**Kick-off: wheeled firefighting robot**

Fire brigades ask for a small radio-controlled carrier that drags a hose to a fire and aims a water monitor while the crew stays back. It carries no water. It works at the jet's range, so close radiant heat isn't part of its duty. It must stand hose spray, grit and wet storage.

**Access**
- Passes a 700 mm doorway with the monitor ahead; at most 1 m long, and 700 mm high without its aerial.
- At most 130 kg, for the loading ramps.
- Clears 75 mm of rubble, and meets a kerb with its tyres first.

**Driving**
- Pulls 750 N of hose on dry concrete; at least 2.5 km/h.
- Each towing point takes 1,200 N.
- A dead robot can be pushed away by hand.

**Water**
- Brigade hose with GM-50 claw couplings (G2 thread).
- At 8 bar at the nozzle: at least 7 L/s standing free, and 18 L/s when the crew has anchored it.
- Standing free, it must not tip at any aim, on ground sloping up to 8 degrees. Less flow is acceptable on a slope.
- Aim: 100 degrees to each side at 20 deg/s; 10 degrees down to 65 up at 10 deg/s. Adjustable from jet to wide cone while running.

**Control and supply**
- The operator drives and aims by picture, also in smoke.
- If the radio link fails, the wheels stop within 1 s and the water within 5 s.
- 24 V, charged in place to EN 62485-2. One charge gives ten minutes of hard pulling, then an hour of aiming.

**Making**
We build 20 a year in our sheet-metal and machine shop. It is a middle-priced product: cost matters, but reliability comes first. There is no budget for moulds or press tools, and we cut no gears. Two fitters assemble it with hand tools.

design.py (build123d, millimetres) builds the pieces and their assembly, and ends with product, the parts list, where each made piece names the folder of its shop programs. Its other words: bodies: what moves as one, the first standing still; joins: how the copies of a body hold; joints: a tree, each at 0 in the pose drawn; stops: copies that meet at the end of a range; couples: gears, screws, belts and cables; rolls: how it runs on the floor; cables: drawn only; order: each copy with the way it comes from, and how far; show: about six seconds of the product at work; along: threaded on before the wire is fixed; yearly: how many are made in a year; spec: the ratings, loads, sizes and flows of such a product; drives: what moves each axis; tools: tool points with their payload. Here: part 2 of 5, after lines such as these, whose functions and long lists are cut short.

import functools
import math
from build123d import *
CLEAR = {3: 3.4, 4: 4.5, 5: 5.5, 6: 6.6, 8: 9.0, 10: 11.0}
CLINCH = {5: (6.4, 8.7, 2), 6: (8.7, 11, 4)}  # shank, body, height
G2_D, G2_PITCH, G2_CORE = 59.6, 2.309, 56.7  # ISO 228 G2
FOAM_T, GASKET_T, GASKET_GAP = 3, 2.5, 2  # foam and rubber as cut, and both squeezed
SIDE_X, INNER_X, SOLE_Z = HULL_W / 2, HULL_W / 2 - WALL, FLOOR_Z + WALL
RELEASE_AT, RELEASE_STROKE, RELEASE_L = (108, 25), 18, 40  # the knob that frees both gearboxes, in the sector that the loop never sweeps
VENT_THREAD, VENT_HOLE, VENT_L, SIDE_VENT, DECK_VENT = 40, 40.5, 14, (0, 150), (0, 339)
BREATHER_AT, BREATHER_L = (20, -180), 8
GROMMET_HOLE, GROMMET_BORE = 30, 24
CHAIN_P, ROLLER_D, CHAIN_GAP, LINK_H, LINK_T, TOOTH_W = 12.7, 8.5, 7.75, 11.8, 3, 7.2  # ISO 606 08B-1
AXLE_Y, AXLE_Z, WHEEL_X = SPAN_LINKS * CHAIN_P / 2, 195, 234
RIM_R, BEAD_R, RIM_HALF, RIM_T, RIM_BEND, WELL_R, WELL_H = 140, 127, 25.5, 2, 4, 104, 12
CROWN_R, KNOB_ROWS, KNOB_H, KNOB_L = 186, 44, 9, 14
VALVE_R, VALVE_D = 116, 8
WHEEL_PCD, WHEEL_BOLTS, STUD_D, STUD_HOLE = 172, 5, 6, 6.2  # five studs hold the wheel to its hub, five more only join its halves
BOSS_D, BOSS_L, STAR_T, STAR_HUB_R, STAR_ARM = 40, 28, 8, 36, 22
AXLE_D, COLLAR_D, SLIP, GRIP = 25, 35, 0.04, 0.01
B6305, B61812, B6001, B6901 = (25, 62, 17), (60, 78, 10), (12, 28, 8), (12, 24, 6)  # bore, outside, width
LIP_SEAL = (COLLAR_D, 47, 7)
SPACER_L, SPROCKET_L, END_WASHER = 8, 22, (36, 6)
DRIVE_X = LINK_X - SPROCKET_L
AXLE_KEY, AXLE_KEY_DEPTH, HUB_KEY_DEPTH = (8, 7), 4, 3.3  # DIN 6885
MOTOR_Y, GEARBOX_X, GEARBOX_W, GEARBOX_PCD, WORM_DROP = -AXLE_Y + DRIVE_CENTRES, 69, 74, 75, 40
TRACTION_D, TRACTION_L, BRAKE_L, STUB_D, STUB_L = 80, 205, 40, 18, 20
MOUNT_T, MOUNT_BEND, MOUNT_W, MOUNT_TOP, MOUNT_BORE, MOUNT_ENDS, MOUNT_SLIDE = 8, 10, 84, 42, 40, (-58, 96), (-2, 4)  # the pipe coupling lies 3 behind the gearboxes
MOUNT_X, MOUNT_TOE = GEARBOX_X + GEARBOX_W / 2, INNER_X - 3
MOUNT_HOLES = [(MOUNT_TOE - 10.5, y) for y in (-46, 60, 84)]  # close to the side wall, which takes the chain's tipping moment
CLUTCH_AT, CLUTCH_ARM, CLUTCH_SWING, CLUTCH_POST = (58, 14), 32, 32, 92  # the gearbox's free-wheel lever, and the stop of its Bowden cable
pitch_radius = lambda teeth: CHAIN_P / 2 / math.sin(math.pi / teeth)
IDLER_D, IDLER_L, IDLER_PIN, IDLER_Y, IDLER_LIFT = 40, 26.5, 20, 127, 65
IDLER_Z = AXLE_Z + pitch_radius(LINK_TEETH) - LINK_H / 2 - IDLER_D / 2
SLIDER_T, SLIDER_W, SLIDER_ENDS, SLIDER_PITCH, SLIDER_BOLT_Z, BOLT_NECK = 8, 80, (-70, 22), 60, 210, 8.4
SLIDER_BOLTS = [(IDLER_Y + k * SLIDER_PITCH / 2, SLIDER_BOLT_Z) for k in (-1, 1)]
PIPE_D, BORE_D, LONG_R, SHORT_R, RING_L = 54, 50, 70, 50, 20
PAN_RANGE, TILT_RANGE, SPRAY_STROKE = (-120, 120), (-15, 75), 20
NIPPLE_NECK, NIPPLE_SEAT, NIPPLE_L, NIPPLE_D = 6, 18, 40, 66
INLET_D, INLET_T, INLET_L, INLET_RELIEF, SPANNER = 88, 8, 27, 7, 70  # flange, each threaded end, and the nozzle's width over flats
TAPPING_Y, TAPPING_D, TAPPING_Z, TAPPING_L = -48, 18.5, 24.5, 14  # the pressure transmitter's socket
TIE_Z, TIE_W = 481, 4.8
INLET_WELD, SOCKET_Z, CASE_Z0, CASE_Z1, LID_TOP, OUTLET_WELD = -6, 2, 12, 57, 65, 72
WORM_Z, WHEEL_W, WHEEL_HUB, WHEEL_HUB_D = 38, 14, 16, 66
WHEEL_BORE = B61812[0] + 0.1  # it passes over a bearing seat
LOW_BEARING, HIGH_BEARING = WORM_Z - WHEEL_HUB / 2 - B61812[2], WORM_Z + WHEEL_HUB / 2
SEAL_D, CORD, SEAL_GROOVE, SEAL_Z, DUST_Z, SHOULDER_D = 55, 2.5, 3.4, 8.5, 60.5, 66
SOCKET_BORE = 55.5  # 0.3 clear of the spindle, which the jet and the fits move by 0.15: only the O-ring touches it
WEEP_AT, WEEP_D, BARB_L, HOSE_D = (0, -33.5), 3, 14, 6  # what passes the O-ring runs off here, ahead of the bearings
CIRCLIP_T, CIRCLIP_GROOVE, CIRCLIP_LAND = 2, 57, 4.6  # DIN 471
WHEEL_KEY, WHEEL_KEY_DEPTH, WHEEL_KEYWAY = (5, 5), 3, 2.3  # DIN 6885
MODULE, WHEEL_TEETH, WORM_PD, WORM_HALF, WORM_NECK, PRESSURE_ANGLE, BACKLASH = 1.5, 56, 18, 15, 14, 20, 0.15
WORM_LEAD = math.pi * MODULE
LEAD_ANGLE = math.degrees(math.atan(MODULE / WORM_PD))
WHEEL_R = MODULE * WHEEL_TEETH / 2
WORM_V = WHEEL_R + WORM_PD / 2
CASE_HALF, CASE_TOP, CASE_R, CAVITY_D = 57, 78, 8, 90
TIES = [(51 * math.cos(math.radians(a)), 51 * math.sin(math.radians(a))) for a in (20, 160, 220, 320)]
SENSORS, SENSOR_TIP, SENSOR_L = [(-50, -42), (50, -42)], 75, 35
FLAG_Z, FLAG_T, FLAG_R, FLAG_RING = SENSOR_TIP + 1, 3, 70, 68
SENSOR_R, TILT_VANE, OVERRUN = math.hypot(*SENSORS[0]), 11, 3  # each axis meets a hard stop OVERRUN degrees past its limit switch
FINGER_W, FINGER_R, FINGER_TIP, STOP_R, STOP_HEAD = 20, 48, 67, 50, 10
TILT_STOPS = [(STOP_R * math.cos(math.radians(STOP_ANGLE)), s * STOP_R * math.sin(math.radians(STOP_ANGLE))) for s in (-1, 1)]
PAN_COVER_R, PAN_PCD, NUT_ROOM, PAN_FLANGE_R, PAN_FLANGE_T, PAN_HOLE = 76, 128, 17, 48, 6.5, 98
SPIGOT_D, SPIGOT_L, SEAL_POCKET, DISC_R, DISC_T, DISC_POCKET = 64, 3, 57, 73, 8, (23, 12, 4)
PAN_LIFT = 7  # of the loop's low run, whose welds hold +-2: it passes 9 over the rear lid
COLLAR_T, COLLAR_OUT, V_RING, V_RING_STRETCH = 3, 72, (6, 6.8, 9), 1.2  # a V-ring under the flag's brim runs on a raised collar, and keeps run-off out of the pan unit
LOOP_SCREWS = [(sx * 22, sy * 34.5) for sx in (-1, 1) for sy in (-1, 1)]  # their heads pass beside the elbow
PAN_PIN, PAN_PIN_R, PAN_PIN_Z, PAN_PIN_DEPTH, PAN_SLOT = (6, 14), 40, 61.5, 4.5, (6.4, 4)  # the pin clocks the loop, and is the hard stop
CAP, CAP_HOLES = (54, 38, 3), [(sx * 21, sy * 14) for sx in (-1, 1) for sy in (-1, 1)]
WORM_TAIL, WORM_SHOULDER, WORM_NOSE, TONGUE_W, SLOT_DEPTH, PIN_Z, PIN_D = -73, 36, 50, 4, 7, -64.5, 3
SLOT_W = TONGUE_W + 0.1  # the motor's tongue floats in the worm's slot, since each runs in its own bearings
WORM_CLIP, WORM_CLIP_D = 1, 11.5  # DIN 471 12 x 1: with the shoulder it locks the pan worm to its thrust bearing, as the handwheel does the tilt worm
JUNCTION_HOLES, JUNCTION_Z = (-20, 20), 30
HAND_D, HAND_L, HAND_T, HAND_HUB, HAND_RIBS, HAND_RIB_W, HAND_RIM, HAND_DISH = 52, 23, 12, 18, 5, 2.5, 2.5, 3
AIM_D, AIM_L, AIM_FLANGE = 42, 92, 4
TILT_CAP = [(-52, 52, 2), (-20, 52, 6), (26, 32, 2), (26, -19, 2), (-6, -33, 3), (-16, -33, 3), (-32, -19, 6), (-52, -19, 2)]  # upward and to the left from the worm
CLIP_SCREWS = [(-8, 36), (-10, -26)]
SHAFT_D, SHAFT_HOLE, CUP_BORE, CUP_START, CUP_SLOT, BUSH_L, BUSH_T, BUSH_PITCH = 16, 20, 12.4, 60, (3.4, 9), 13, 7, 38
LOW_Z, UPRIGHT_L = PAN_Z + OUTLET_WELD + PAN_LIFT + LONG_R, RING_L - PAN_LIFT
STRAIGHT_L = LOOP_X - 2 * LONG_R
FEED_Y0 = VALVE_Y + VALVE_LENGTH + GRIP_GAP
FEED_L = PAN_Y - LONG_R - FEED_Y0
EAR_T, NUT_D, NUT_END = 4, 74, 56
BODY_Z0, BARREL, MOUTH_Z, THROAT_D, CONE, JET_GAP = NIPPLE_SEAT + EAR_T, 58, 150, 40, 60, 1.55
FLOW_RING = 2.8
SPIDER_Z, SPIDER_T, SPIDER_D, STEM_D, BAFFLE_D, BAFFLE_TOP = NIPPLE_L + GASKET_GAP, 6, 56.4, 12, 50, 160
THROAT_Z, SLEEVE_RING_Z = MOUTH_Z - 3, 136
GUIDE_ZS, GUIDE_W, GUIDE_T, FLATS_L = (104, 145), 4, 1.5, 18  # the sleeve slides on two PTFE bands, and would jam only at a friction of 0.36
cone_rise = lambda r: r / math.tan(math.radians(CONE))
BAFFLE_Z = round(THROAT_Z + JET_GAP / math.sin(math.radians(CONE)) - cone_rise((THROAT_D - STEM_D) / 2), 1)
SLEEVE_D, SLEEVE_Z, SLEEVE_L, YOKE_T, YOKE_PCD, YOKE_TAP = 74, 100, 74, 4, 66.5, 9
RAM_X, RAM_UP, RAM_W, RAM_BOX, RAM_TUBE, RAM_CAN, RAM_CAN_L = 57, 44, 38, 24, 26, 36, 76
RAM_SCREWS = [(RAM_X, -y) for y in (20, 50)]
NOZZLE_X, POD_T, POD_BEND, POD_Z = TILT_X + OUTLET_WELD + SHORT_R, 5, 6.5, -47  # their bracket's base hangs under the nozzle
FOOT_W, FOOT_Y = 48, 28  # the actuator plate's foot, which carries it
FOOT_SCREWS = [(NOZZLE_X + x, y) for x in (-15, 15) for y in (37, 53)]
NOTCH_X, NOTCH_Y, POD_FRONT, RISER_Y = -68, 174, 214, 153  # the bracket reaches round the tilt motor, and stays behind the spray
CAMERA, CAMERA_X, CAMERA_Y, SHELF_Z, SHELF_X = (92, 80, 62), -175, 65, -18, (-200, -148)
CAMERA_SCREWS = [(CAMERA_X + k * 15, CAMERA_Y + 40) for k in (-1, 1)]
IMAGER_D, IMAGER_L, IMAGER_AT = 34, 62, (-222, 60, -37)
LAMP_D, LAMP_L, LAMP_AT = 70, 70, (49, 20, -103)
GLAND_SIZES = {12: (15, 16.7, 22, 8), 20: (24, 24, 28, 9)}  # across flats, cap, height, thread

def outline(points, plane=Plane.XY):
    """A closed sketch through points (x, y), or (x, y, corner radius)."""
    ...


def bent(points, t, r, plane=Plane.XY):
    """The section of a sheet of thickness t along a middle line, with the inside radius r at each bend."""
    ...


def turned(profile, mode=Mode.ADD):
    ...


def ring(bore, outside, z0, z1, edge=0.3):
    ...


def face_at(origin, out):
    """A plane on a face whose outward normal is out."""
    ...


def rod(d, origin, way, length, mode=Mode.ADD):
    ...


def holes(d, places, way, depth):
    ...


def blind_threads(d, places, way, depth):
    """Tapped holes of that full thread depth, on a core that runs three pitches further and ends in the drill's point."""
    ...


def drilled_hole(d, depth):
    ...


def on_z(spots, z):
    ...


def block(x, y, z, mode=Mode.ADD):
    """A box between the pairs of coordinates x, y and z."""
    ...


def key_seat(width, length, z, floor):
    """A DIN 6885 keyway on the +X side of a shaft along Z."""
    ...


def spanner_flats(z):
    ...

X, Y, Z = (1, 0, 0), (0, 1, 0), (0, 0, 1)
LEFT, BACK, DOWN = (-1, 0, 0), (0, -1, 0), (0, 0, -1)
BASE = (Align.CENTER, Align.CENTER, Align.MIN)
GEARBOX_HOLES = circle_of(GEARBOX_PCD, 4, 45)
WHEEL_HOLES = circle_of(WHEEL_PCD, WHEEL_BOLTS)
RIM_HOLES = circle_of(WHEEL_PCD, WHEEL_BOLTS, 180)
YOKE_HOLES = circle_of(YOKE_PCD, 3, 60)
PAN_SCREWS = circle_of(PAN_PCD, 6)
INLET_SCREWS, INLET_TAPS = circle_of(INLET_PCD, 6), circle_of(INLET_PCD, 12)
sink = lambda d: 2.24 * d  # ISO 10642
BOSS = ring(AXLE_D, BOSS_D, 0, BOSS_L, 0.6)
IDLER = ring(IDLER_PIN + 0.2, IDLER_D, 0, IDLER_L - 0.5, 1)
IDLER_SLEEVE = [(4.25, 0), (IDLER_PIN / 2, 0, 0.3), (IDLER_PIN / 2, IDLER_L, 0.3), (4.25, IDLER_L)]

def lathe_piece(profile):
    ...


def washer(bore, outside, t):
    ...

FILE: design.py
def make_end_washer():
    return washer(10.5, *END_WASHER)


def make_hub_boss():
    with BuildPart() as boss:
        turned(BOSS)
        block((0, AXLE_D / 2 + HUB_KEY_DEPTH), (-AXLE_KEY[0] / 2, AXLE_KEY[0] / 2), (0, BOSS_L), Mode.SUBTRACT)
    return boss.part


def make_hub_star():
    with BuildPart() as star:
        with BuildSketch() as arms:
            Circle(STAR_HUB_R)
            with PolarLocations(WHEEL_PCD / 4, WHEEL_BOLTS):
                SlotCenterToCenter(WHEEL_PCD / 2, STAR_ARM)
            fillet([v for v in arms.vertices() if math.hypot(v.X, v.Y) < STAR_HUB_R + 1 and abs(v.Y) > 0.1], 8)
        extrude(amount=STAR_T)
        holes(BOSS_D + 0.3, [(0, 0, 0)], Z, STAR_T)
        holes(STUD_HOLE, on_z(WHEEL_HOLES, 0), Z, STAR_T)
    return star.part


RIM_BORE = BOSS_D + 12  # clears the hub's fillet weld
RIM_LINE = [(RIM_BORE / 2, RIM_T / 2), (WELL_R, RIM_T / 2), (WELL_R + 2, WELL_H), (BEAD_R - RIM_T / 2, WELL_H),
            (BEAD_R - RIM_T / 2, RIM_HALF - RIM_T / 2), (RIM_R, RIM_HALF - RIM_T / 2)]


def rim_half(hole, valve):
    with BuildPart() as half:
        revolve(bent(RIM_LINE, RIM_T, RIM_BEND, Plane.XZ), Axis.Z)
        holes(hole, on_z(WHEEL_HOLES + RIM_HOLES, 0), Z, RIM_T)
        if valve:
            holes(VALVE_D + 0.5, [(-VALVE_R, 0, WELL_H - RIM_T)], Z, 2 * RIM_T)
    return half.part


def make_outer_rim():  # its studs are pressed in flush
    return rim_half(STUD_D, False)


def make_inner_rim():
    return rim_half(STUD_HOLE, True)


def motor_mount(side):
    """An angle between gearbox and floor; x and y are the hull's, with y = 0 at the motor's shaft and z = 0 on the floor."""
    m, shaft, (rear, front), half = MOUNT_T / 2, AXLE_Z - SOLE_Z, MOUNT_ENDS, MOUNT_W / 2
    x, knee = side * (MOUNT_X + m), MOUNT_T + MOUNT_BEND + 8
    with BuildPart() as mount:
        extrude(bent([(side * MOUNT_TOE, m), (x, m), (x, shaft + MOUNT_TOP)], MOUNT_T, MOUNT_BEND, Plane.XZ.offset(-rear)), front - rear, dir=Y)
        side_view = [(rear, 0), (front, 0), (front, knee), (half + 16, knee + 12), (half, shaft), (half, shaft + MOUNT_TOP, 12), (-half, shaft + MOUNT_TOP, 12), (-half, shaft), (rear, knee)]
        extrude(outline(side_view, Plane.YZ), SIDE_X, both=True, mode=Mode.INTERSECT)
        holes(MOUNT_BORE, [(x - m, 0, shaft)], X, MOUNT_T)
        holes(8, [(side * hole_x, y, 0) for hole_x, y in MOUNT_HOLES], Z, MOUNT_T)
        with Locations(*[face_at((x + side * m, y, shaft + z), (side, 0, 0)).location for y, z in GEARBOX_HOLES]):
            CounterSinkHole(CLEAR[6] / 2, sink(6) / 2, MOUNT_T, counter_sink_angle=90)
    return mount.part


def make_left_motor_mount():
    return motor_mount(-1)


def make_right_motor_mount():
    return motor_mount(1)


def make_chain_tensioner():
    return lathe_piece(IDLER)


def make_tensioner_sleeve():
    return lathe_piece(IDLER_SLEEVE)


def make_tensioner_slider():  # x runs upward from the roller's axis
    (low, high), half = SLIDER_ENDS, SLIDER_W / 2
    with BuildPart() as slider:
        with BuildSketch():
            add(outline([(low, -half, 6), (high, -half, 6), (high, half, 6), (low, half, 6)]))
            with Locations(*[(z - IDLER_Z - IDLER_LIFT / 2, y - IDLER_Y) for y, z in SLIDER_BOLTS]):
                SlotCenterToCenter(IDLER_LIFT + 6, CLEAR[8], mode=Mode.SUBTRACT)
        extrude(amount=SLIDER_T)
        holes(8, [(0, 0, 0)], Z, SLIDER_T)
    return slider.part


# ---------------------------------------------------------------- waterway and swivels
BORE_R, PIPE_R = BORE_D / 2, PIPE_D / 2
NIPPLE_RELIEF, RELIEF_D = (NIPPLE_SEAT + 6, NIPPLE_SEAT + 6 + SEAL_GROOVE), 56  # under the nozzle it holds an O-ring
NIPPLE = [(BORE_R, 0), (PIPE_R, 0), (PIPE_R, NIPPLE_NECK), (NIPPLE_D / 2, NIPPLE_NECK, 2), (NIPPLE_D / 2, NIPPLE_SEAT, 0.5), (G2_D / 2, NIPPLE_SEAT),
          (G2_D / 2, NIPPLE_RELIEF[0]), (RELIEF_D / 2, NIPPLE_RELIEF[0]), (RELIEF_D / 2, NIPPLE_RELIEF[1]), (G2_D / 2, NIPPLE_RELIEF[1]), (G2_D / 2, NIPPLE_L, 1.6), (BORE_R, NIPPLE_L)]
INLET_END = [(RELIEF_D / 2, INLET_T / 2), (RELIEF_D / 2, INLET_T / 2 + INLET_RELIEF), (G2_D / 2, INLET_T / 2 + INLET_RELIEF), (G2_D / 2, INLET_T / 2 + INLET_L, 1.6), (BORE_R, INLET_T / 2 + INLET_L)]
INLET_NIPPLE = [*[(r, -z, *edge) for r, z, *edge in INLET_END[::-1]], (INLET_D / 2, -INLET_T / 2, 0.5), (INLET_D / 2, INLET_T / 2, 0.5), *INLET_END]
SEAL_R, GROOVE_R, SEAT_R, RACE_R = SEAL_D / 2, SEAL_D / 2 + 2, B61812[1] / 2 - GRIP, (B61812[0] + GRIP) / 2
CLIP_W = CIRCLIP_T + 0.15
SOCKET_FLOOR, SEAT_END = SOCKET_Z + 2, LOW_BEARING - CLIP_W - CIRCLIP_LAND
SOCKET_MOUTH = SEAT_END - 0.5


def groove(r, floor, z, width=SEAL_GROOVE):
    """The four corners of a groove, for a profile that runs toward -Z."""
    return [(r, z + width / 2), (floor, z + width / 2), (floor, z - width / 2), (r, z - width / 2)]


SOCKET = [(BORE_R, INLET_WELD), (PIPE_R, INLET_WELD), (PIPE_R, SOCKET_Z, 1), (CASE_HALF, SOCKET_Z, 2), (CASE_HALF, CASE_Z0, 0.5), (SEAT_R - 0.03, CASE_Z0),
          (SEAT_R - 0.03, LOW_BEARING, 0.5), (SEAT_R - 2.5, LOW_BEARING), (SEAT_R - 2.5, SOCKET_MOUTH), (SOCKET_BORE / 2, SOCKET_MOUTH, 0.6),
          *groove(SOCKET_BORE / 2, GROOVE_R, SEAL_Z), (SOCKET_BORE / 2, SOCKET_FLOOR), (BORE_R, SOCKET_FLOOR)]
SHOULDER_Z, SHOULDER_R = HIGH_BEARING + B61812[2], SHOULDER_D / 2 - 0.1
SPINDLE_SEATS = [(BORE_R, SOCKET_FLOOR + 0.5), (SEAL_R - 0.05, SOCKET_FLOOR + 0.5, 1), (SEAL_R - 0.05, SEAT_END), (RACE_R, SEAT_END, 0.5),
                 *groove(RACE_R, CIRCLIP_GROOVE / 2, LOW_BEARING - CLIP_W / 2, CLIP_W)[::-1], (RACE_R, SHOULDER_Z), (SHOULDER_R, SHOULDER_Z, 0.3),
                 *groove(SHOULDER_R, SHOULDER_D / 2 - 2, DUST_Z)[::-1]]
SPINDLE = [*SPINDLE_SEATS, (SHOULDER_R, LID_TOP - 1, 0.5), (PIPE_R, LID_TOP - 1), (PIPE_R, OUTLET_WELD), (BORE_R, OUTLET_WELD)]
FLANGE_Z, SPIGOT_Z, BRIM_Z = OUTLET_WELD - PAN_FLANGE_T, OUTLET_WELD - SPIGOT_L, FLAG_Z + PAN_LIFT
DISC_TOP = BRIM_Z + DISC_T
PAN_SPINDLE = [*SPINDLE_SEATS, (SHOULDER_R, FLANGE_Z), (PAN_FLANGE_R, FLANGE_Z, 0.3), (PAN_FLANGE_R, OUTLET_WELD, 0.5), (SPIGOT_D / 2, OUTLET_WELD, 0.5), (SPIGOT_D / 2, SPIGOT_Z - 0.2),
               (SEAL_POCKET / 2, SPIGOT_Z - 0.2), (SEAL_POCKET / 2, SPIGOT_Z - GASKET_GAP), (BORE_R, SPIGOT_Z - GASKET_GAP)]
PAN_FLAG = [(BORE_R, SPIGOT_Z), (SPIGOT_D / 2 - 0.03, SPIGOT_Z, 0.5), (SPIGOT_D / 2 - 0.03, OUTLET_WELD), (PAN_FLANGE_R, OUTLET_WELD, 0.5), (PAN_FLANGE_R, BRIM_Z), (DISC_R, BRIM_Z, 0.5),
            (DISC_R, DISC_TOP, 2), (PIPE_R + 1.8, DISC_TOP), (PIPE_R + 0.1, OUTLET_WELD + PAN_LIFT), (BORE_R, OUTLET_WELD + PAN_LIFT)]


def case_cover(r):
    return [(SEAT_R, HIGH_BEARING, 0.5), (SEAT_R + 3, HIGH_BEARING, 0.5), (SEAT_R + 3, CASE_Z1 - 6), (CAVITY_D / 2 - 0.03, CASE_Z1 - 6, 0.5), (CAVITY_D / 2 - 0.03, CASE_Z1),
            (r, CASE_Z1, 0.3), (r, LID_TOP, 1), (SHOULDER_D / 2, LID_TOP, 0.8), (SHOULDER_D / 2, SHOULDER_Z + 1), (SEAT_R - 2.5, SHOULDER_Z + 1), (SEAT_R - 2.5, SHOULDER_Z), (SEAT_R, SHOULDER_Z)]


def make_pipe_nipple():  # ISO 228 G2, for the nozzle
    return lathe_piece(NIPPLE)


def make_inlet_nipple():  # ISO 228 G2 at both ends; its twelve holes let the tightened valve stand level, 0.2 of squeeze apart
    with BuildPart() as nipple:
        turned(INLET_NIPPLE)
        holes(5, on_z(INLET_TAPS, -INLET_T / 2), Z, INLET_T)
    return nipple.part


def tube(length):
    return washer(BORE_D, PIPE_D, length)


def make_feed_tube():
    with BuildPart() as feed:
        add(tube(FEED_L))
        holes(TAPPING_D + 0.2, [(0, 0, TAPPING_Y - FEED_Y0)], X, PIPE_D)
    return feed.part


def make_pipe_ring():
    return tube(RING_L)


def make_loop_ring():
    return tube(UPRIGHT_L)


def make_loop_tube():
    return tube(STRAIGHT_L)


def make_pipe_seal():
    return washer(BORE_D, SPIDER_D, GASKET_T)


def socket(weep):
    with BuildPart() as piece:
        turned(SOCKET)
        holes(CLEAR[6], on_z(TIES, 0), Z, CASE_Z0)
        holes(weep, on_z([WEEP_AT], 0), Z, LOW_BEARING - 1)
    return piece.part


def make_pan_socket():  # its weep hole is tapped M5 for a hose barb
    return socket(5)


def make_tilt_socket():
    return socket(WEEP_D)


def stop_slot():
    """The arc in the pan cover that the spindle's stop pin runs in."""
    swing = PAN_RANGE[1] + OVERRUN
    with BuildSketch(Plane.XY.offset(LID_TOP - PAN_SLOT[1])) as slot:
        SlotArc(Edge.make_circle(PAN_PIN_R, start_angle=90 - swing, end_angle=90 + swing), PAN_SLOT[0])
    return slot.sketch


def make_pan_cover():
    with BuildPart() as cover:
        turned(case_cover(PAN_COVER_R))
        holes(6, on_z(TIES + PAN_SCREWS, 0), Z, LID_TOP)
        holes(NUT_ROOM, on_z(SENSORS, 0), Z, LID_TOP)
        extrude(stop_slot(), PAN_SLOT[1], dir=Z, mode=Mode.SUBTRACT)
    return cover.part


def make_tilt_cover():
    with BuildPart() as cover:
        turned(case_cover(CASE_HALF))
        holes(6, on_z(TIES + TILT_STOPS, 0), Z, LID_TOP)
    return cover.part


def make_spindle():
    with BuildPart() as spindle:
        turned(SPINDLE)
        key_seat(WHEEL_KEY[0], WHEEL_HUB, WORM_Z, RACE_R - WHEEL_KEY_DEPTH)
    return spindle.part


def make_pan_spindle():  # its flange passes through the deck
    with BuildPart() as spindle:
        turned(PAN_SPINDLE)
        key_seat(WHEEL_KEY[0], WHEEL_HUB, WORM_Z, RACE_R - WHEEL_KEY_DEPTH)
        holes(6, on_z(LOOP_SCREWS, FLANGE_Z), Z, PAN_FLANGE_T)
        holes(PAN_PIN[0], [(0, -PAN_PIN_R, FLANGE_Z)], Z, PAN_FLANGE_T)
    return spindle.part


CASE_PLAN = [(-CASE_HALF, -CASE_HALF, CASE_R), (CASE_HALF, -CASE_HALF, CASE_R), (CASE_HALF, CASE_TOP, 2), (-CASE_HALF, CASE_TOP, 2)]
CAVITY_Z, SENSOR_TAP = LOW_BEARING + B61812[2], 20
TUNNEL_D, THRUST_D = B6901[1] - GRIP, B6001[1] - GRIP
CASE_TAPS = [(4, [(s * CASE_HALF, WORM_V + v, WORM_Z + z) for v, z in CAP_HOLES], (-s, 0, 0), 8) for s in (-1, 1)]
CASE_TAPS += [(4, [(u, -CASE_HALF, JUNCTION_Z) for u in JUNCTION_HOLES], Y, 8.2)]


def make_gear_case():
    with BuildPart() as case:
        extrude(outline(CASE_PLAN, Plane.XY.offset(CASE_Z0)), CASE_Z1 - CASE_Z0, dir=Z)
        turned([(0, CASE_Z0), (SEAT_R + 0.6, CASE_Z0), (SEAT_R, CASE_Z0 + 0.6), (SEAT_R, CAVITY_Z), (CAVITY_D / 2, CAVITY_Z),
                (CAVITY_D / 2, CASE_Z1 - 0.6), (CAVITY_D / 2 + 0.6, CASE_Z1), (0, CASE_Z1)], Mode.SUBTRACT)
        holes(TUNNEL_D, [(-CASE_HALF, WORM_V, WORM_Z)], X, 2 * CASE_HALF)
        holes(THRUST_D, [(-CASE_HALF, WORM_V, WORM_Z)], X, B6001[2])
        holes(CLEAR[6], on_z(TIES, CASE_Z0), Z, CASE_Z1 - CASE_Z0)
        holes(7, on_z(SENSORS, CASE_Z0), Z, CASE_Z1 - CASE_Z0)
        holes(8, on_z(SENSORS, CASE_Z1), DOWN, SENSOR_TAP)  # M8 x 1
        for d, places, way, depth in CASE_TAPS:
            blind_threads(d, places, way, depth)
    return case.part


def make_worm_cap():
    with BuildPart() as cap:
        with BuildSketch():
            RectangleRounded(*CAP[:2], 4)
        extrude(amount=CAP[2])
        holes(B6001[1] - 4, [(0, 0, 0)], Z, CAP[2])
        holes(CLEAR[4], on_z(CAP_HOLES, 0), Z, CAP[2])
    return cap.part


def make_tilt_cap():  # it also shields the limit switches' leads, and carries two clips for them
    with BuildPart() as cap:
        extrude(outline(TILT_CAP), CAP[2], dir=Z)
        holes(B6001[1] - 4, [(0, 0, 0)], Z, CAP[2])
        holes(CLEAR[4], on_z(CAP_HOLES, 0), Z, CAP[2])
        holes(4, on_z(CLIP_SCREWS, 0), Z, CAP[2])
    return cap.part


WHEEL_TIP, WHEEL_ROOT, THROAT_R = WHEEL_R + 1.5 * MODULE, WHEEL_R - 1.25 * MODULE, WORM_PD / 2 - MODULE
WHEEL_BLANK = [(WHEEL_BORE / 2, -WHEEL_HUB / 2, 0.5), (WHEEL_HUB_D / 2, -WHEEL_HUB / 2), (WHEEL_HUB_D / 2, -WHEEL_W / 2), (WHEEL_TIP, -WHEEL_W / 2),
               (WHEEL_TIP, WHEEL_W / 2), (WHEEL_HUB_D / 2, WHEEL_W / 2), (WHEEL_HUB_D / 2, WHEEL_HUB / 2), (WHEEL_BORE / 2, WHEEL_HUB / 2, 0.5)]
WHEEL_LEAD = 2 * math.pi * WHEEL_R / math.tan(math.radians(LEAD_ANGLE))


def tooth_gap(z):
    """The involute gap beside the tooth on +X, where the helix has carried it and the throat has raised it at the height z."""
    base, rise = WHEEL_R * math.cos(math.radians(PRESSURE_ANGLE)), z * z / (WORM_PD + 4 * MODULE)
    involute = lambda r: math.tan(math.acos(base / r)) - math.acos(base / r)
    half = lambda r: (WORM_LEAD + 2 * BACKLASH) / 4 / WHEEL_R + involute(r) - involute(WHEEL_R)
    middle = math.pi / WHEEL_TEETH + 2 * math.pi * z / WHEEL_LEAD
    a, b = ([Rot(0, 0, math.degrees(middle + s * half(r))) * Pos(r + rise, 0, z) for r in (WHEEL_ROOT, WHEEL_R, WHEEL_R + MODULE + 0.7)] for s in (-1, 1))
    a, b = ([p.position for p in flank] for flank in (a, b))
    return Wire([Edge.make_three_point_arc(*a), Edge.make_line(a[2], b[2]), Edge.make_three_point_arc(*b[::-1]), Edge.make_line(b[0], a[0])])


def make_worm_wheel():  # throated, so that it meets the worm along lines
    gap = Solid.make_loft([tooth_gap(s * WHEEL_HUB / 2) for s in (-1, 0, 1)])
    with BuildPart() as wheel:
        turned(WHEEL_BLANK)
        Torus(WORM_V, THROAT_R, mode=Mode.SUBTRACT)
        block((0, RACE_R + WHEEL_KEYWAY), (-WHEEL_KEY[0] / 2, WHEEL_KEY[0] / 2), (-WHEEL_HUB, WHEEL_HUB), Mode.SUBTRACT)
        with PolarLocations(0, WHEEL_TEETH):
            add(gap, mode=Mode.SUBTRACT)
    return wheel.part


WORM_TIP, WORM_ROOT, JOURNAL_R, NECK_R = WORM_PD / 2 + MODULE, WORM_PD / 2 - 1.2 * MODULE, (B6001[0] + GRIP) / 2, WORM_NECK / 2
TAIL_R, WORM_GROOVE = (B6001[0] - SLIP) / 2, (-CASE_HALF - WORM_CLIP - 0.1, -CASE_HALF)
WORM_BLANK = [(0, WORM_TAIL), (TAIL_R, WORM_TAIL, 0.5), (TAIL_R, WORM_GROOVE[0]), *[(WORM_CLIP_D / 2, z) for z in WORM_GROOVE], (TAIL_R, -CASE_HALF),
              (JOURNAL_R, 0.5 - CASE_HALF), (JOURNAL_R, B6001[2] - CASE_HALF), (NECK_R, B6001[2] - CASE_HALF), (NECK_R, -WORM_HALF - 3),
              (WORM_TIP, -WORM_HALF), (WORM_TIP, WORM_HALF), (NECK_R, WORM_HALF + 3), (NECK_R, WORM_SHOULDER), (JOURNAL_R, WORM_SHOULDER), (JOURNAL_R, WORM_NOSE, 0.5), (0, WORM_NOSE)]
worm_gap = lambda r: WORM_LEAD / 2 + 2 * (r - WORM_PD / 2) * math.tan(math.radians(PRESSURE_ANGLE))


def make_worm():  # single start, right-handed
    section = outline([(r, s * worm_gap(r) / 2) for r, s in ((WORM_ROOT, -1), (WORM_TIP + 0.3, -1), (WORM_TIP + 0.3, 1), (WORM_ROOT, 1))], Plane.XZ)
    one_turn = Solid.sweep(section.face(), Wire([Edge.make_helix(WORM_LEAD, WORM_LEAD, WORM_PD / 2)]), is_frenet=True)
    with BuildPart() as worm:
        turned(WORM_BLANK)
        for k in range(-4, 4):
            add(Pos(0, 0, k * WORM_LEAD) * one_turn, mode=Mode.SUBTRACT)
        block((-JOURNAL_R, JOURNAL_R), (-SLOT_W / 2, SLOT_W / 2), (WORM_NOSE - SLOT_DEPTH, WORM_NOSE), Mode.SUBTRACT)
        holes(PIN_D, [(-JOURNAL_R, 0, PIN_Z)], X, 2 * JOURNAL_R)
    return worm.part


HAND_BORE_L = -WORM_TAIL - CASE_HALF + 0.5
HAND_PIN_Z = -PIN_Z - CASE_HALF
HANDWHEEL = [(B6001[0] / 2, 0, 0.3), (HAND_HUB / 2, 0, 0.8), (HAND_HUB / 2, HAND_L - HAND_T), (HAND_D / 2, HAND_L - HAND_T, 2), (HAND_D / 2, HAND_L, 0.8),
             (0, HAND_L), (0, HAND_BORE_L), (B6001[0] / 2, HAND_BORE_L)]


def hand_dishes():
    """The hollows between the handwheel's ribs."""
    with BuildSketch(Plane.XY.offset(HAND_L - HAND_DISH)) as dishes:
        Circle(HAND_D / 2 - HAND_RIM)
        with PolarLocations(HAND_D / 4, HAND_RIBS):
            Rectangle(HAND_D / 2, HAND_RIB_W, mode=Mode.SUBTRACT)
        fillet([v for v in dishes.vertices()], 2.2)
    return dishes.sketch


def make_handwheel():
    with BuildPart() as wheel:
        turned(HANDWHEEL)
        extrude(hand_dishes(), HAND_DISH, dir=Z, mode=Mode.SUBTRACT)
        holes(PIN_D, [(-HAND_HUB / 2, 0, HAND_PIN_Z)], X, HAND_HUB)
    return wheel.part


HAND_X = SIDE_X + BUSH_L + 1
SHAFT_END, CUP_END = HAND_X + HAND_BORE_L - 0.5, 0.5 - WORM_TAIL
PAN_SHAFT = [(CUP_BORE / 2, CUP_START, 0.5), (SHAFT_D / 2, CUP_START, 0.3), (SHAFT_D / 2, SIDE_X - 0.5, 0.3), (TAIL_R, SIDE_X - 0.5), (TAIL_R, SHAFT_END, 0.5), (0, SHAFT_END), (0, CUP_END), (CUP_BORE / 2, CUP_END)]


def make_pan_shaft():  # its slotted cup rides loosely on the worm's cross pin
    with BuildPart() as shaft:
        turned(PAN_SHAFT)
        block((-SHAFT_D, SHAFT_D), (-CUP_SLOT[0] / 2, CUP_SLOT[0] / 2), (CUP_START, CUP_START + CUP_SLOT[1]), Mode.SUBTRACT)
        holes(PIN_D, [(-SHAFT_D, 0, HAND_X + HAND_PIN_Z)], X, 2 * SHAFT_D)
    return shaft.part


def make_pan_flag():  # the loop's flange, with a smooth brim; a pocket under that comes over a limit switch at each end of the travel
    length, width, depth = DISC_POCKET
    with BuildPart() as disc:
        turned(PAN_FLAG)
        with BuildSketch(Plane.XY.offset(BRIM_Z)):
            with Locations((0, -SENSOR_R)):
                SlotOverall(length, width)
        extrude(amount=depth, mode=Mode.SUBTRACT)
        with Locations((0, -PAN_PIN_R, OUTLET_WELD)):
            add(drilled_hole(PAN_PIN[0] + 0.1, PAN_PIN_DEPTH), mode=Mode.SUBTRACT)
        with Locations(*on_z(LOOP_SCREWS, DISC_TOP)):
            CounterSinkHole(CLEAR[6] / 2, sink(6) / 2, counter_sink_angle=90)
    return disc.part


TILT_FLAG_ANGLE = -90 - sum(TILT_RANGE) / 2


def make_tilt_flag():  # its vane comes over a limit switch at each end of the travel, and then its finger meets a stop screw
    with BuildPart() as vane:
        with BuildSketch():
            Circle(FLAG_RING / 2)
            add(outline([(0, -TILT_VANE / 2), (FLAG_R, -TILT_VANE / 2, 3), (FLAG_R, TILT_VANE / 2, 3), (0, TILT_VANE / 2)]))
        extrude(amount=FLAG_T)
        extrude(bent([(0, FLAG_T / 2), (FINGER_R, FLAG_T / 2), (FINGER_R, FINGER_TIP - FLAG_Z)], FLAG_T, FLAG_T, Plane.YZ), FINGER_W / 2, both=True)
        holes(PIPE_D + 1.6, [(Rot(0, 0, -TILT_FLAG_ANGLE) * Pos(0.8, 0)).position], Z, FLAG_T)  # off centre, as the elbow bends away
    return vane.part


# ---------------------------------------------------------------- nozzle and pods
GUIDE_R = BARREL / 2 - 0.03 - GUIDE_T
BARREL_R, SPIDER_SEAT, BODY_RELIEF = BARREL / 2 - 0.25, SPIDER_Z + SPIDER_T, (NIPPLE_L - 1, NIPPLE_L + 3)
COLLAR_R, THREAD_Z = RELIEF_D / 2 + 2, NIPPLE_RELIEF[1] + 0.5  # the mouth that seals on the nipple's O-ring
NOZZLE = [(COLLAR_R, BODY_Z0, 0.6), (NUT_D / 2, BODY_Z0, 1.5), (NUT_D / 2, NUT_END, 3), (BARREL_R, NUT_END), *groove(BARREL_R, GUIDE_R, GUIDE_ZS[0], GUIDE_W + 0.2)[::-1],
          *groove(BARREL_R, BARREL / 2 - 2, SLEEVE_RING_Z)[::-1], *groove(BARREL_R, GUIDE_R, GUIDE_ZS[1], GUIDE_W + 0.2)[::-1],
          (BARREL_R, MOUTH_Z, 1), (THROAT_D / 2 + (MOUTH_Z - THROAT_Z) / cone_rise(1), MOUTH_Z), (THROAT_D / 2, THROAT_Z), (THROAT_D / 2, THROAT_Z - 4), (BORE_R, THROAT_Z - 22),
          (BORE_R, SPIDER_SEAT), (G2_CORE / 2, SPIDER_SEAT), (G2_CORE / 2, BODY_RELIEF[1]), (G2_D / 2 + 0.4, BODY_RELIEF[1]), (G2_D / 2 + 0.4, BODY_RELIEF[0]), (G2_D / 2, BODY_RELIEF[0]),
          (G2_D / 2, THREAD_Z), (COLLAR_R, THREAD_Z)]
STEM_L, STEM_TAP = BAFFLE_Z - SPIDER_SEAT, 14
STEM = [(0, 0), (STEM_D / 2, 0, 0.3), (STEM_D / 2, STEM_L, 0.3), (0, STEM_L)]
BAFFLE_H, BAFFLE_SEAT, BAFFLE_BORE = BAFFLE_TOP - BAFFLE_Z, 8 - FLOW_RING, 14
BAFFLE = [(CLEAR[6] / 2, 0), (STEM_D / 2, 0), (BAFFLE_D / 2, cone_rise((BAFFLE_D - STEM_D) / 2)), (BAFFLE_D / 2, BAFFLE_H, 0.5),
          (BAFFLE_BORE / 2, BAFFLE_H), (BAFFLE_BORE / 2, BAFFLE_SEAT), (CLEAR[6] / 2, BAFFLE_SEAT)]
SLEEVE = [(BARREL / 2, 0, 1), (SLEEVE_D / 2, 0, 0.5), (SLEEVE_D / 2, 26), (SLEEVE_D / 2 - 3, 29), (SLEEVE_D / 2 - 3, SLEEVE_L, 1), (BARREL / 2 + 3, SLEEVE_L), (BARREL / 2, SLEEVE_L - cone_rise(3))]


def make_nozzle_body():
    with BuildPart() as body:
        turned(NOZZLE)
        spanner_flats((BODY_Z0, BODY_Z0 + FLATS_L))
    return body.part

def make_spider():
    with BuildPart() as spider:
        with BuildSketch() as web:
            Circle(SPIDER_D / 2)
            Circle(BORE_R - 1, mode=Mode.SUBTRACT)
            Circle(STEM_D / 2 + 2)
            with PolarLocations(BORE_R / 2, 3):
                Rectangle(BORE_R, 8)
            fillet([v for v in web.vertices() if math.hypot(v.X, v.Y) < BORE_R and abs(v.Y) > 0.1], 2.5)
        extrude(amount=SPIDER_T)
        holes(CLEAR[6], [(0, 0, 0)], Z, SPIDER_T)
    return spider.part


def make_nozzle_stem():
    with BuildPart() as stem:
        turned(STEM)
        blind_threads(6, [(0, 0, 0)], Z, STEM_TAP)
        blind_threads(6, [(0, 0, STEM_L)], DOWN, STEM_TAP)
    return stem.part


def make_baffle():
    return lathe_piece(BAFFLE)


def make_spray_sleeve():
    with BuildPart() as sleeve:
        turned(SLEEVE)
        blind_threads(4, on_z(YOKE_HOLES, 0), Z, YOKE_TAP)
    return sleeve.part


def make_sleeve_yoke():
    with BuildPart() as yoke:
        with BuildSketch():
            Circle(SLEEVE_D / 2 + 2)
            with Locations((RAM_X / 2, 0)):
                SlotCenterToCenter(RAM_X, 26)
            Circle(BARREL / 2 + 0.3, mode=Mode.SUBTRACT)
        extrude(amount=YOKE_T)
        holes(4.2, on_z(YOKE_HOLES, 0), Z, YOKE_T)
        holes(CLEAR[6], [(RAM_X, 0, 0)], Z, YOKE_T)
    return yoke.part


PLATE_Y = SHORT_R + NIPPLE_SEAT
FOOT_HOLES = [(x - NOZZLE_X, -POD_Z, y - PLATE_Y) for x, y in FOOT_SCREWS]


def make_actuator_plate():
    foot = -POD_Z - EAR_T / 2
    with BuildPart() as plate:
        with BuildSketch():
            Circle(NUT_D / 2 - 3)
            with Locations((RAM_X, -RAM_UP / 2)):
                SlotCenterToCenter(RAM_UP, RAM_W, rotation=90)
            add(outline([(0, -24), (RAM_X, -24), (RAM_X, 15), (0, 15)]))
            Rectangle(FOOT_W, G2_D / 2 + 1, align=(Align.CENTER, Align.MIN))
            Circle(G2_D / 2 + 0.3, mode=Mode.SUBTRACT)
        extrude(amount=EAR_T)
        extrude(bent([(G2_D / 2 + 1, EAR_T / 2), (foot, EAR_T / 2), (foot, FOOT_Y - PLATE_Y)], EAR_T, EAR_T, Plane.YZ), FOOT_W / 2, both=True)
        holes(CLEAR[4], on_z(RAM_SCREWS, 0), Z, EAR_T)
        holes(5, FOOT_HOLES, BACK, EAR_T)
    return plate.part


def make_pod_bracket():
    t, m, reach, (left, right) = POD_T, POD_T / 2, POD_T + POD_BEND, SHELF_X
    (ix, iy, iz), (lx, ly, lz), base, shelf, step = IMAGER_AT, LAMP_AT, POD_Z - m, SHELF_Z - m, RISER_Y + reach + 2
    with BuildPart() as bracket:
        plan = [(NOZZLE_X - FOOT_W / 2, FOOT_Y, 4), (lx + 15, FOOT_Y), (lx + 15, 48, 10), (10, 90, 20), (0, NOTCH_Y, 20), (-50, POD_FRONT, 20), (right, POD_FRONT, 20),
                (left, NOTCH_Y + 6, 6), (left, step), (right, step), (right, NOTCH_Y, 6), (NOTCH_X, NOTCH_Y, 10), (NOTCH_X, 90, 10), (NOZZLE_X - FOOT_W / 2, 62, 10)]
        extrude(outline(plan, Plane.XY.offset(POD_Z)), t, dir=DOWN)
        extrude(bent([(FOOT_Y, base), (ly - m, base), (ly - m, lz - 15)], t, POD_BEND, Plane.YZ.offset(lx)), 15, both=True)
        camera_step = [(step, base), (RISER_Y + m, base), (RISER_Y + m, shelf), (iy + reach, shelf)]
        extrude(bent(camera_step, t, POD_BEND, Plane.YZ.offset(left)), right - left, dir=X)
        extrude(bent([(iy + reach, shelf), (iy - m, shelf), (iy - m, iz - 7)], t, POD_BEND, Plane.YZ.offset(left)), 18, dir=X)
        extrude(outline([(left, iz - 7), (left, iz + 7), (ix - 7, iz + 7, 6), (ix - 7, iz - 7, 6)], Plane.XZ.offset(-iy)), t, dir=BACK)
        holes(CLEAR[5], on_z(FOOT_SCREWS, POD_Z), DOWN, t)
        holes(CLEAR[4], on_z(CAMERA_SCREWS, SHELF_Z), DOWN, t)
        holes(CLEAR[4], [IMAGER_AT], BACK, t)
        holes(CLEAR[6], [LAMP_AT], BACK, t)
    return bracket.part


# ---------------------------------------------------------------- bought pieces
def hexagon(af, z0, z1, mode=Mode.ADD):
    with BuildSketch(Plane.XY.offset(z0)) as sketch:
        RegularPolygon(af / 2, 6, major_radius=False)
    extrude(sketch.sketch, z1 - z0, mode=mode)


HEX = {5: (8, 3.5, 4.7), 6: (10, 4, 5.2), 8: (13, 5.3, 6.8), 10: (16, 6.4, 8.4)}  # across flats, head, nut
SOCKET_HEAD = {3: (5.5, 2.5), 4: (7, 3), 5: (8.5, 4), 6: (10, 5)}
BUTTON_HEAD = {3: (5.7, 1.65, 2), 4: (7.6, 2.2, 2.5), 5: (9.5, 2.75, 3), 6: (10.5, 3.3, 4), 8: (14, 4.4, 5), 10: (17.5, 5.5, 6)}


@functools.cache
def screw(name):
    """A screw by its standard's name, such as "ISO7380 M6x12"."""
    standard, size = name.split()
    d, length = (int(v) for v in size[1:].split("x"))
    with BuildPart() as piece:
        turned([(0, -length), (d / 2, -length, d / 10), (d / 2, 0), (0, 0)])
        if standard == "ISO4017":
            hexagon(HEX[d][0], 0, HEX[d][1])
        elif standard == "ISO4762":
            turned([(0, 0), (SOCKET_HEAD[d][0] / 2, 0), (SOCKET_HEAD[d][0] / 2, d, d / 10), (0, d)])
            hexagon(SOCKET_HEAD[d][1], 0.45 * d, d, Mode.SUBTRACT)
        elif standard == "ISO7380":
            head, high, key = BUTTON_HEAD[d]
            turned([(0, 0), (head / 2, 0), (head / 2, 0.15 * high), (0.4 * head, 0.6 * high), (0.24 * head, high), (0, high)])
            hexagon(key, 0.4 * high, high, Mode.SUBTRACT)
        elif standard == "ISO10642":
            turned([(0, -1.12 * d), (1.12 * d, 0), (0, 0)])
            hexagon(0.6 * d, -0.4 * d, 0, Mode.SUBTRACT)
        else:
            hexagon(d / 2, -d / 2, 0, Mode.SUBTRACT)
    return piece.part


def nut(d, af, high):
    with BuildPart() as piece:
        hexagon(af, 0, high)
        holes(d, [(0, 0, 0)], Z, high)
    return piece.part


def clinch_nut(d):
    shank, body, high = CLINCH[d]
    return lathe_piece([(d / 2, -0.9), (shank / 2, -0.9), (shank / 2, 0), (body / 2, 0), (body / 2, high), (d / 2, high)])


def clinch_stud(length):
    return lathe_piece([(0, 0), (STUD_D / 2, 0), (STUD_D / 2, length, 0.6), (0, length)])


def make_carriage_bolt():
    with BuildPart() as bolt:
        turned([(0, -25), (4, -25, 0.8), (4, 0), (10, 0), (10, 1), (6.5, 3.4), (2, 4.5), (0, 4.5)])
        block(*[(-BOLT_NECK / 2, BOLT_NECK / 2)] * 2, (-4.5, 0))
    return bolt.part


def make_vent():
    """A tube under a hood, with 6 cm2 free all the way."""
    r = VENT_THREAD / 2
    with BuildPart() as vent:
        turned([(16, -VENT_L), (r, -VENT_L), (r, 0), (25, 0), (25, 3), (r, 3), (r, 14), (16, 14)])
        turned([(26, 7), (28, 7), (28, 22, 2), (0, 22), (0, 20), (26, 20)])
        with PolarLocations(22, 4), Locations((0, 0, 10)):
            Box(10, 2, 11, align=BASE)
    return vent.part


def make_breather():
    with BuildPart() as breather:
        turned([(0, -BREATHER_L), (6, -BREATHER_L, 0.8), (6, 0), (8, 0), (8, 8, 1.5), (0, 8)])
        hexagon(17, 0, 4)
    return breather.part


def gland(d):
    flats, cap, high, threaded = GLAND_SIZES[d]
    with BuildPart() as piece:
        turned([(0, -threaded), (d / 2, -threaded), (d / 2, 5.5), (cap / 2, 5.5), (cap / 2, high - 6), (cap / 2 - 0.4, high - 4.9), (cap / 2 - 2.35, high), (0, high)])
        hexagon(flats, 0, 3.5)
    return piece.part


def make_v_ring():
    wide, body, fitted = V_RING
    section = [(-V_RING_STRETCH, fitted), (wide / 2, fitted), (wide, fitted - 4), (1.5, fitted - 4.5), (wide, 0.5), (wide - 0.4, -0.2), (0, fitted - body + 1), (-V_RING_STRETCH, fitted - body + 2)]
    return lathe_piece([(PAN_FLANGE_R + r, z) for r, z in section])


def make_shaft_bearing():
    with BuildPart() as bearing:
        with BuildSketch():
            SlotCenterToCenter(BUSH_PITCH, 18)
            Circle(14)
        extrude(amount=BUSH_T)
        Cylinder(13, BUSH_L, align=BASE)
        holes(B6001[0] + 0.05, [(0, 0, 0)], Z, BUSH_L)
        holes(CLEAR[5], on_z(pair(BUSH_PITCH / 2), 0), Z, BUSH_T)
    return bearing.part


def make_guide_band():
    with BuildPart() as band:
        add(washer(2 * GUIDE_R, 2 * (GUIDE_R + GUIDE_T), GUIDE_W))
        block((0, BARREL), (-1, 1), (0, GUIDE_W), Mode.SUBTRACT)
    return band.part


def make_cable_tie():
    with BuildPart() as tie:
        add(washer(PIPE_D, PIPE_D + 2.4, TIE_W))
        block((PIPE_R + 0.5, PIPE_R + 6), (-3.5, 3.5), (-1.5, TIE_W + 1.5))
    return tie.part


def inner_ring(size):
    d, outside, width = size
    return lathe_piece(ring(d, d + 0.32 * (outside - d), 0, width, 0.4 if d < 20 else 0.6))


def outer_ring(size):
    """With the balls and seals, which stand back from its faces."""
    d, outside, width = size
    r0, r1, edge = (d + 0.32 * (outside - d)) / 2 + 0.05, (outside - 0.32 * (outside - d)) / 2, 0.4 if d < 20 else 0.6
    return lathe_piece([(r0, 0.4), (r1, 0.4), (r1, 0), (outside / 2, 0, edge), (outside / 2, width, edge), (r1, width), (r1, width - 0.4), (r0, width - 0.4)])


def make_lip_seal():
    r0, r1, w = LIP_SEAL[0] / 2, LIP_SEAL[1] / 2, LIP_SEAL[2]
    return lathe_piece([(r1, 0, 0.3), (r1, w, 0.6), (r0 + 1, w), (r0 + 1, 4), (r0 - 0.2, 2), (r0 + 1, 0.5), (r0 + 2.5, 0.5), (r0 + 2.5, w - 2), (r1 - 2, w - 2), (r1 - 2, 0)])


def o_ring(bore):
    with BuildPart() as piece:
        Torus((bore + CORD) / 2, CORD / 2)
    return piece.part


def key(size, length):
    """It lies on the +X side of a shaft along Z, its underside at x = 0."""
    with BuildPart() as piece:
        with BuildSketch(Plane.YZ):
            SlotOverall(length, size[0], rotation=90)
        extrude(amount=size[1])
    return piece.part


def circlip(bore, t, width, eye):
    """DIN 471, as it sits in its groove."""
    with BuildPart() as clip:
        with BuildSketch():
            with Locations((-0.22 * width, 0)):
                Circle(bore / 2 + width)
            with Locations(*[(bore / 2 + 0.78 * width, s * 1.6 * eye) for s in (-1, 1)]):
                Circle(1.28 * eye)
                Circle(eye / 2, mode=Mode.SUBTRACT)
            Circle(bore / 2, mode=Mode.SUBTRACT)
            Rectangle(bore, 0.8 * eye, align=(Align.MIN, Align.CENTER), mode=Mode.SUBTRACT)
        extrude(amount=t)
    return clip.part


def grommet(sheet, bore=GROMMET_BORE, hole=GROMMET_HOLE):
    r, lip = hole / 2, hole / 2 + (2 if hole == GROMMET_HOLE else 0.5)
    return lathe_piece([(bore / 2, -1.8), (lip, -1.8, 0.8), (lip, 0), (r, 0), (r, sheet), (lip, sheet), (lip, sheet + 1.8, 0.8), (bore / 2, sheet + 1.8)])


def sealing_grommet(sheet, leads):
    """Closed by a diaphragm that grips each lead (x, y, diameter)."""
    with BuildPart() as piece:
        add(grommet(sheet))
        rod(GROMMET_BORE + 1, (0, 0, 0), Z, 1)
        for x, y, d in leads:
            holes(d, [(x, y, 0)], Z, 1)
    return piece.part


def elbow(radius):
    """It starts at the origin along +Z and turns toward +X."""
    with BuildPart() as piece:
        with BuildSketch():
            Circle(PIPE_R)
            Circle(BORE_R, mode=Mode.SUBTRACT)
        revolve(axis=Axis((radius, 0, 0), Y), revolution_arc=90)
    return piece.part


def casing(side, crown, foot):
    """Half the section of tyre or tube, as points for two arcs: foot, widest place, shoulder; then the crown."""
    return [foot, (159, side), (crown - 8, side - 10), (crown, 0)]


def arched(points, inward):
    """A section that is symmetric about the wheel's plane: the casing's arcs, closed by the points inward."""
    flip = lambda p: (p[0], -p[1])
    foot, wide, shoulder, crown = points
    with BuildSketch(Plane.XZ) as section:
        with BuildLine():
            ThreePointArc(foot, wide, shoulder)
            ThreePointArc(shoulder, crown, flip(shoulder))
            ThreePointArc(flip(shoulder), flip(wide), flip(foot))
            Polyline(foot, *inward, *[flip(p) for p in inward[::-1]], flip(foot))
        make_face()
    return section.sketch


def make_tyre():
    bead = RIM_HALF - RIM_T
    rows = [[(0, CROWN_R, 0, 24), *[(s * 28, CROWN_R - 10, s * 46, 14) for s in (-1, 1)]],
            [*[(s * 15, CROWN_R - 2.6, s * 18, 17) for s in (-1, 1)], *[(s * 28, CROWN_R - 16, s * 66, 11) for s in (-1, 1)]]]
    knobs = []
    for k in range(KNOB_ROWS):
        for z, r, lean, width in rows[k % 2]:
            seat = Plane((r, 0, z), x_dir=Y, z_dir=(math.cos(math.radians(lean)), 0, math.sin(math.radians(lean))))
            sections = [Wire.make_rect(KNOB_L + grow, width + grow, seat.offset(high)) for high, grow in ((-3, 1.5), (KNOB_H, -1.5))]
            knobs.append(Rot(0, 0, 360 * k / KNOB_ROWS) * Solid.make_loft(sections, ruled=True))
    with BuildPart() as tyre:
        revolve(arched(casing(35, CROWN_R, (RIM_R + 0.5, bead)), [(BEAD_R + 3, bead), (BEAD_R, bead - 3)]), Axis.Z)
        add(knobs)
        revolve(arched(casing(30, CROWN_R - 6, (RIM_R + 1, bead - 6)), [(BEAD_R - 1, bead - 8)]), Axis.Z, mode=Mode.SUBTRACT)
    return tyre.part


def make_inner_tube():
    bead, well = RIM_HALF - RIM_T - 8, WELL_H - RIM_T / 2
    with BuildPart() as inner:
        revolve(arched(casing(30, CROWN_R - 6, (RIM_R + 1, bead + 2)), [(BEAD_R, bead), (BEAD_R - 4, well), (WELL_R + 7, well), (WELL_R + 3, well - 5)]), Axis.Z)
        revolve(arched(casing(28.5, CROWN_R - 7.5, (RIM_R + 1.5, bead + 0.5)), [(BEAD_R + 1, bead - 1.5), (BEAD_R - 3, well - 1.5), (WELL_R + 7.5, well - 1.5), (WELL_R + 4.5, well - 5.5)]), Axis.Z, mode=Mode.SUBTRACT)
        rod(VALVE_D, (-VALVE_R, 0, 1 - well), DOWN, 20)
    return inner.part


def sprocket(teeth, bore, hub, length, key_size, key_depth):
    r = pitch_radius(teeth)
    with BuildPart() as wheel:
        with BuildSketch():
            Circle(r + 0.3 * CHAIN_P)
            with PolarLocations(r, teeth):
                Circle(ROLLER_D / 2 + 0.05, mode=Mode.SUBTRACT)
                Polygon((-1.6, -3.9), (6, -7.2), (6, 7.2), (-1.6, 3.9), align=None, mode=Mode.SUBTRACT)
        extrude(amount=TOOTH_W)
        Cylinder(hub / 2, length, align=BASE)
        holes(bore, [(0, 0, 0)], Z, length)
        block((0, bore / 2 + key_depth), (-key_size / 2, key_size / 2), (0, length), Mode.SUBTRACT)
        if bore < AXLE_D:
            holes(6, [(0, 0, SET_SCREW_Z)], Y, hub)
    return wheel.part


SET_SCREW_Z = 10.5


def chain(rear, front, centres, rear_seats, front_seats, span):
    """A roller chain in the XY plane round a sprocket at the origin and one at y = centres; the seats count the pitches wrapped on each side."""
    on = lambda teeth, y, k, way: Vector(pitch_radius(teeth) * math.sin(2 * math.pi * k / teeth), y + way * pitch_radius(teeth) * math.cos(2 * math.pi * k / teeth))
    back, ahead = [on(rear, 0, k, -1) for k in range(rear_seats + 1)], [on(front, centres, k, 1) for k in range(front_seats, -1, -1)]
    mirrored = lambda half: half + [Vector(-p.X, p.Y) for p in half[-2:0:-1]]
    rollers = mirrored(back + [back[-1] + (ahead[0] - back[-1]) * (k / span) for k in range(1, span)] + ahead)
    path = Face(Wire.make_polygon(mirrored(back + ahead)))
    with BuildSketch() as plates:
        offset(path, LINK_H / 2, kind=Kind.INTERSECTION)
        add(Face(path.outer_wire().offset_2d(-LINK_H / 2, Kind.INTERSECTION)), mode=Mode.SUBTRACT)
    with BuildPart() as loop:
        for s in (-1, 1):
            extrude(Pos(0, 0, s * CHAIN_GAP / 2) * plates.sketch, LINK_T, dir=(0, 0, s))
        with Locations(*rollers):
            Cylinder(ROLLER_D / 2, CHAIN_GAP)
    return loop.part


def make_traction_motor():
    w = GEARBOX_W / 2
    with BuildPart() as motor:
        extrude(outline([(-50, -72, 10), (50, -72, 10), (50, 50, 22), (-50, 50, 22)], Plane.YZ), w, both=True)
        rod(58, (0, 50, -WORM_DROP), Y, 12)
        rod(TRACTION_D, (0, 62, -WORM_DROP), Y, TRACTION_L - 62)
        rod(TRACTION_D - 6, (0, TRACTION_L, -WORM_DROP), Y, BRAKE_L)
        block((-16, 16), (110, 150), (-6, 16))
        y, z = CLUTCH_AT
        block((-14, -2.1), (50, y + 8), (z - 8, z + 8))
        holes(6.1, [(-2.1, y, z)], LEFT, 10)
        block((-4, 4), (CLUTCH_POST, CLUTCH_POST + 4), (-2, z + CLUTCH_ARM + 5))
        holes(AXLE_D + 0.1, [(-w, 0, 0)], X, GEARBOX_W)
        holes(70, [(-10, 0, 0)], X, 20)
        for s in (-1, 1):
            holes(6, [(s * w, y, z) for y, z in GEARBOX_HOLES], (-s, 0, 0), 12)
    return motor.part


def make_clutch_lever():
    with BuildPart() as lever:
        with BuildSketch(Plane.YZ):
            with Locations((0, CLUTCH_ARM / 2)):
                SlotCenterToCenter(CLUTCH_ARM, 10, rotation=90)
        extrude(amount=2, both=True)
        rod(6, (0, 0, 0), LEFT, 12)
    return lever.part


RELEASE_FOOT = 6 - RELEASE_L


def make_release_housing():
    with BuildPart() as housing:
        turned([(0, -RELEASE_L), (8, -RELEASE_L, 1), (8, -13), (10, -13), (10, 0), (7, 0), (7, 10, 1), (0, 10)])
        hexagon(24, 0, 4)
        holes(10.2, [(0, 0, RELEASE_FOOT)], Z, RELEASE_STROKE + 6)
        holes(6.1, [(0, 0, RELEASE_FOOT)], Z, 2 * RELEASE_L)
    return housing.part


def make_release_knob():
    return lathe_piece([(0, RELEASE_FOOT), (5, RELEASE_FOOT), (5, RELEASE_FOOT + 6), (3, RELEASE_FOOT + 6), (3, 11), (6, 11), (6, 20), (15, 23), (15, 31, 2), (0, 31)])


def make_traction_output():
    end = DRIVE_X + TOOTH_W - GEARBOX_X
    with BuildPart() as shaft:
        turned([(0, -GEARBOX_W / 2), (AXLE_D / 2, -GEARBOX_W / 2), (AXLE_D / 2, -9.9), (34, -9.9), (34, 9.9), (AXLE_D / 2, 9.9), (AXLE_D / 2, end - STUB_L),
                (STUB_D / 2 - 0.01, end - STUB_L), (STUB_D / 2 - 0.01, end, 0.8), (0, end)])
        block((0, STUB_D / 2 + 2.5), (-3, 3), (end - STUB_L + 1, end - 1))
    return shaft.part


def make_aiming_motor():
    with BuildPart() as motor:
        with BuildSketch():
            RectangleRounded(*CAP[:2], 4)
        extrude(amount=AIM_FLANGE)
        turned([(0, -3), ((TUNNEL_D - SLIP) / 2, -3, 0.5), ((TUNNEL_D - SLIP) / 2, 0), (AIM_D / 2 - 2, 0), (AIM_D / 2 - 2, AIM_FLANGE + 3), (AIM_D / 2, AIM_FLANGE + 5), (AIM_D / 2, 40),
                (AIM_D / 2 - 1, 40), (AIM_D / 2 - 1, AIM_L, 3), (0, AIM_L)])
        holes(CLEAR[4], on_z(CAP_HOLES, 0), Z, AIM_FLANGE)
        turned([(0, -3), (4.05, -3), (4.05, 4), (10, 4), (10, 10), (0, 10)], Mode.SUBTRACT)
    return motor.part
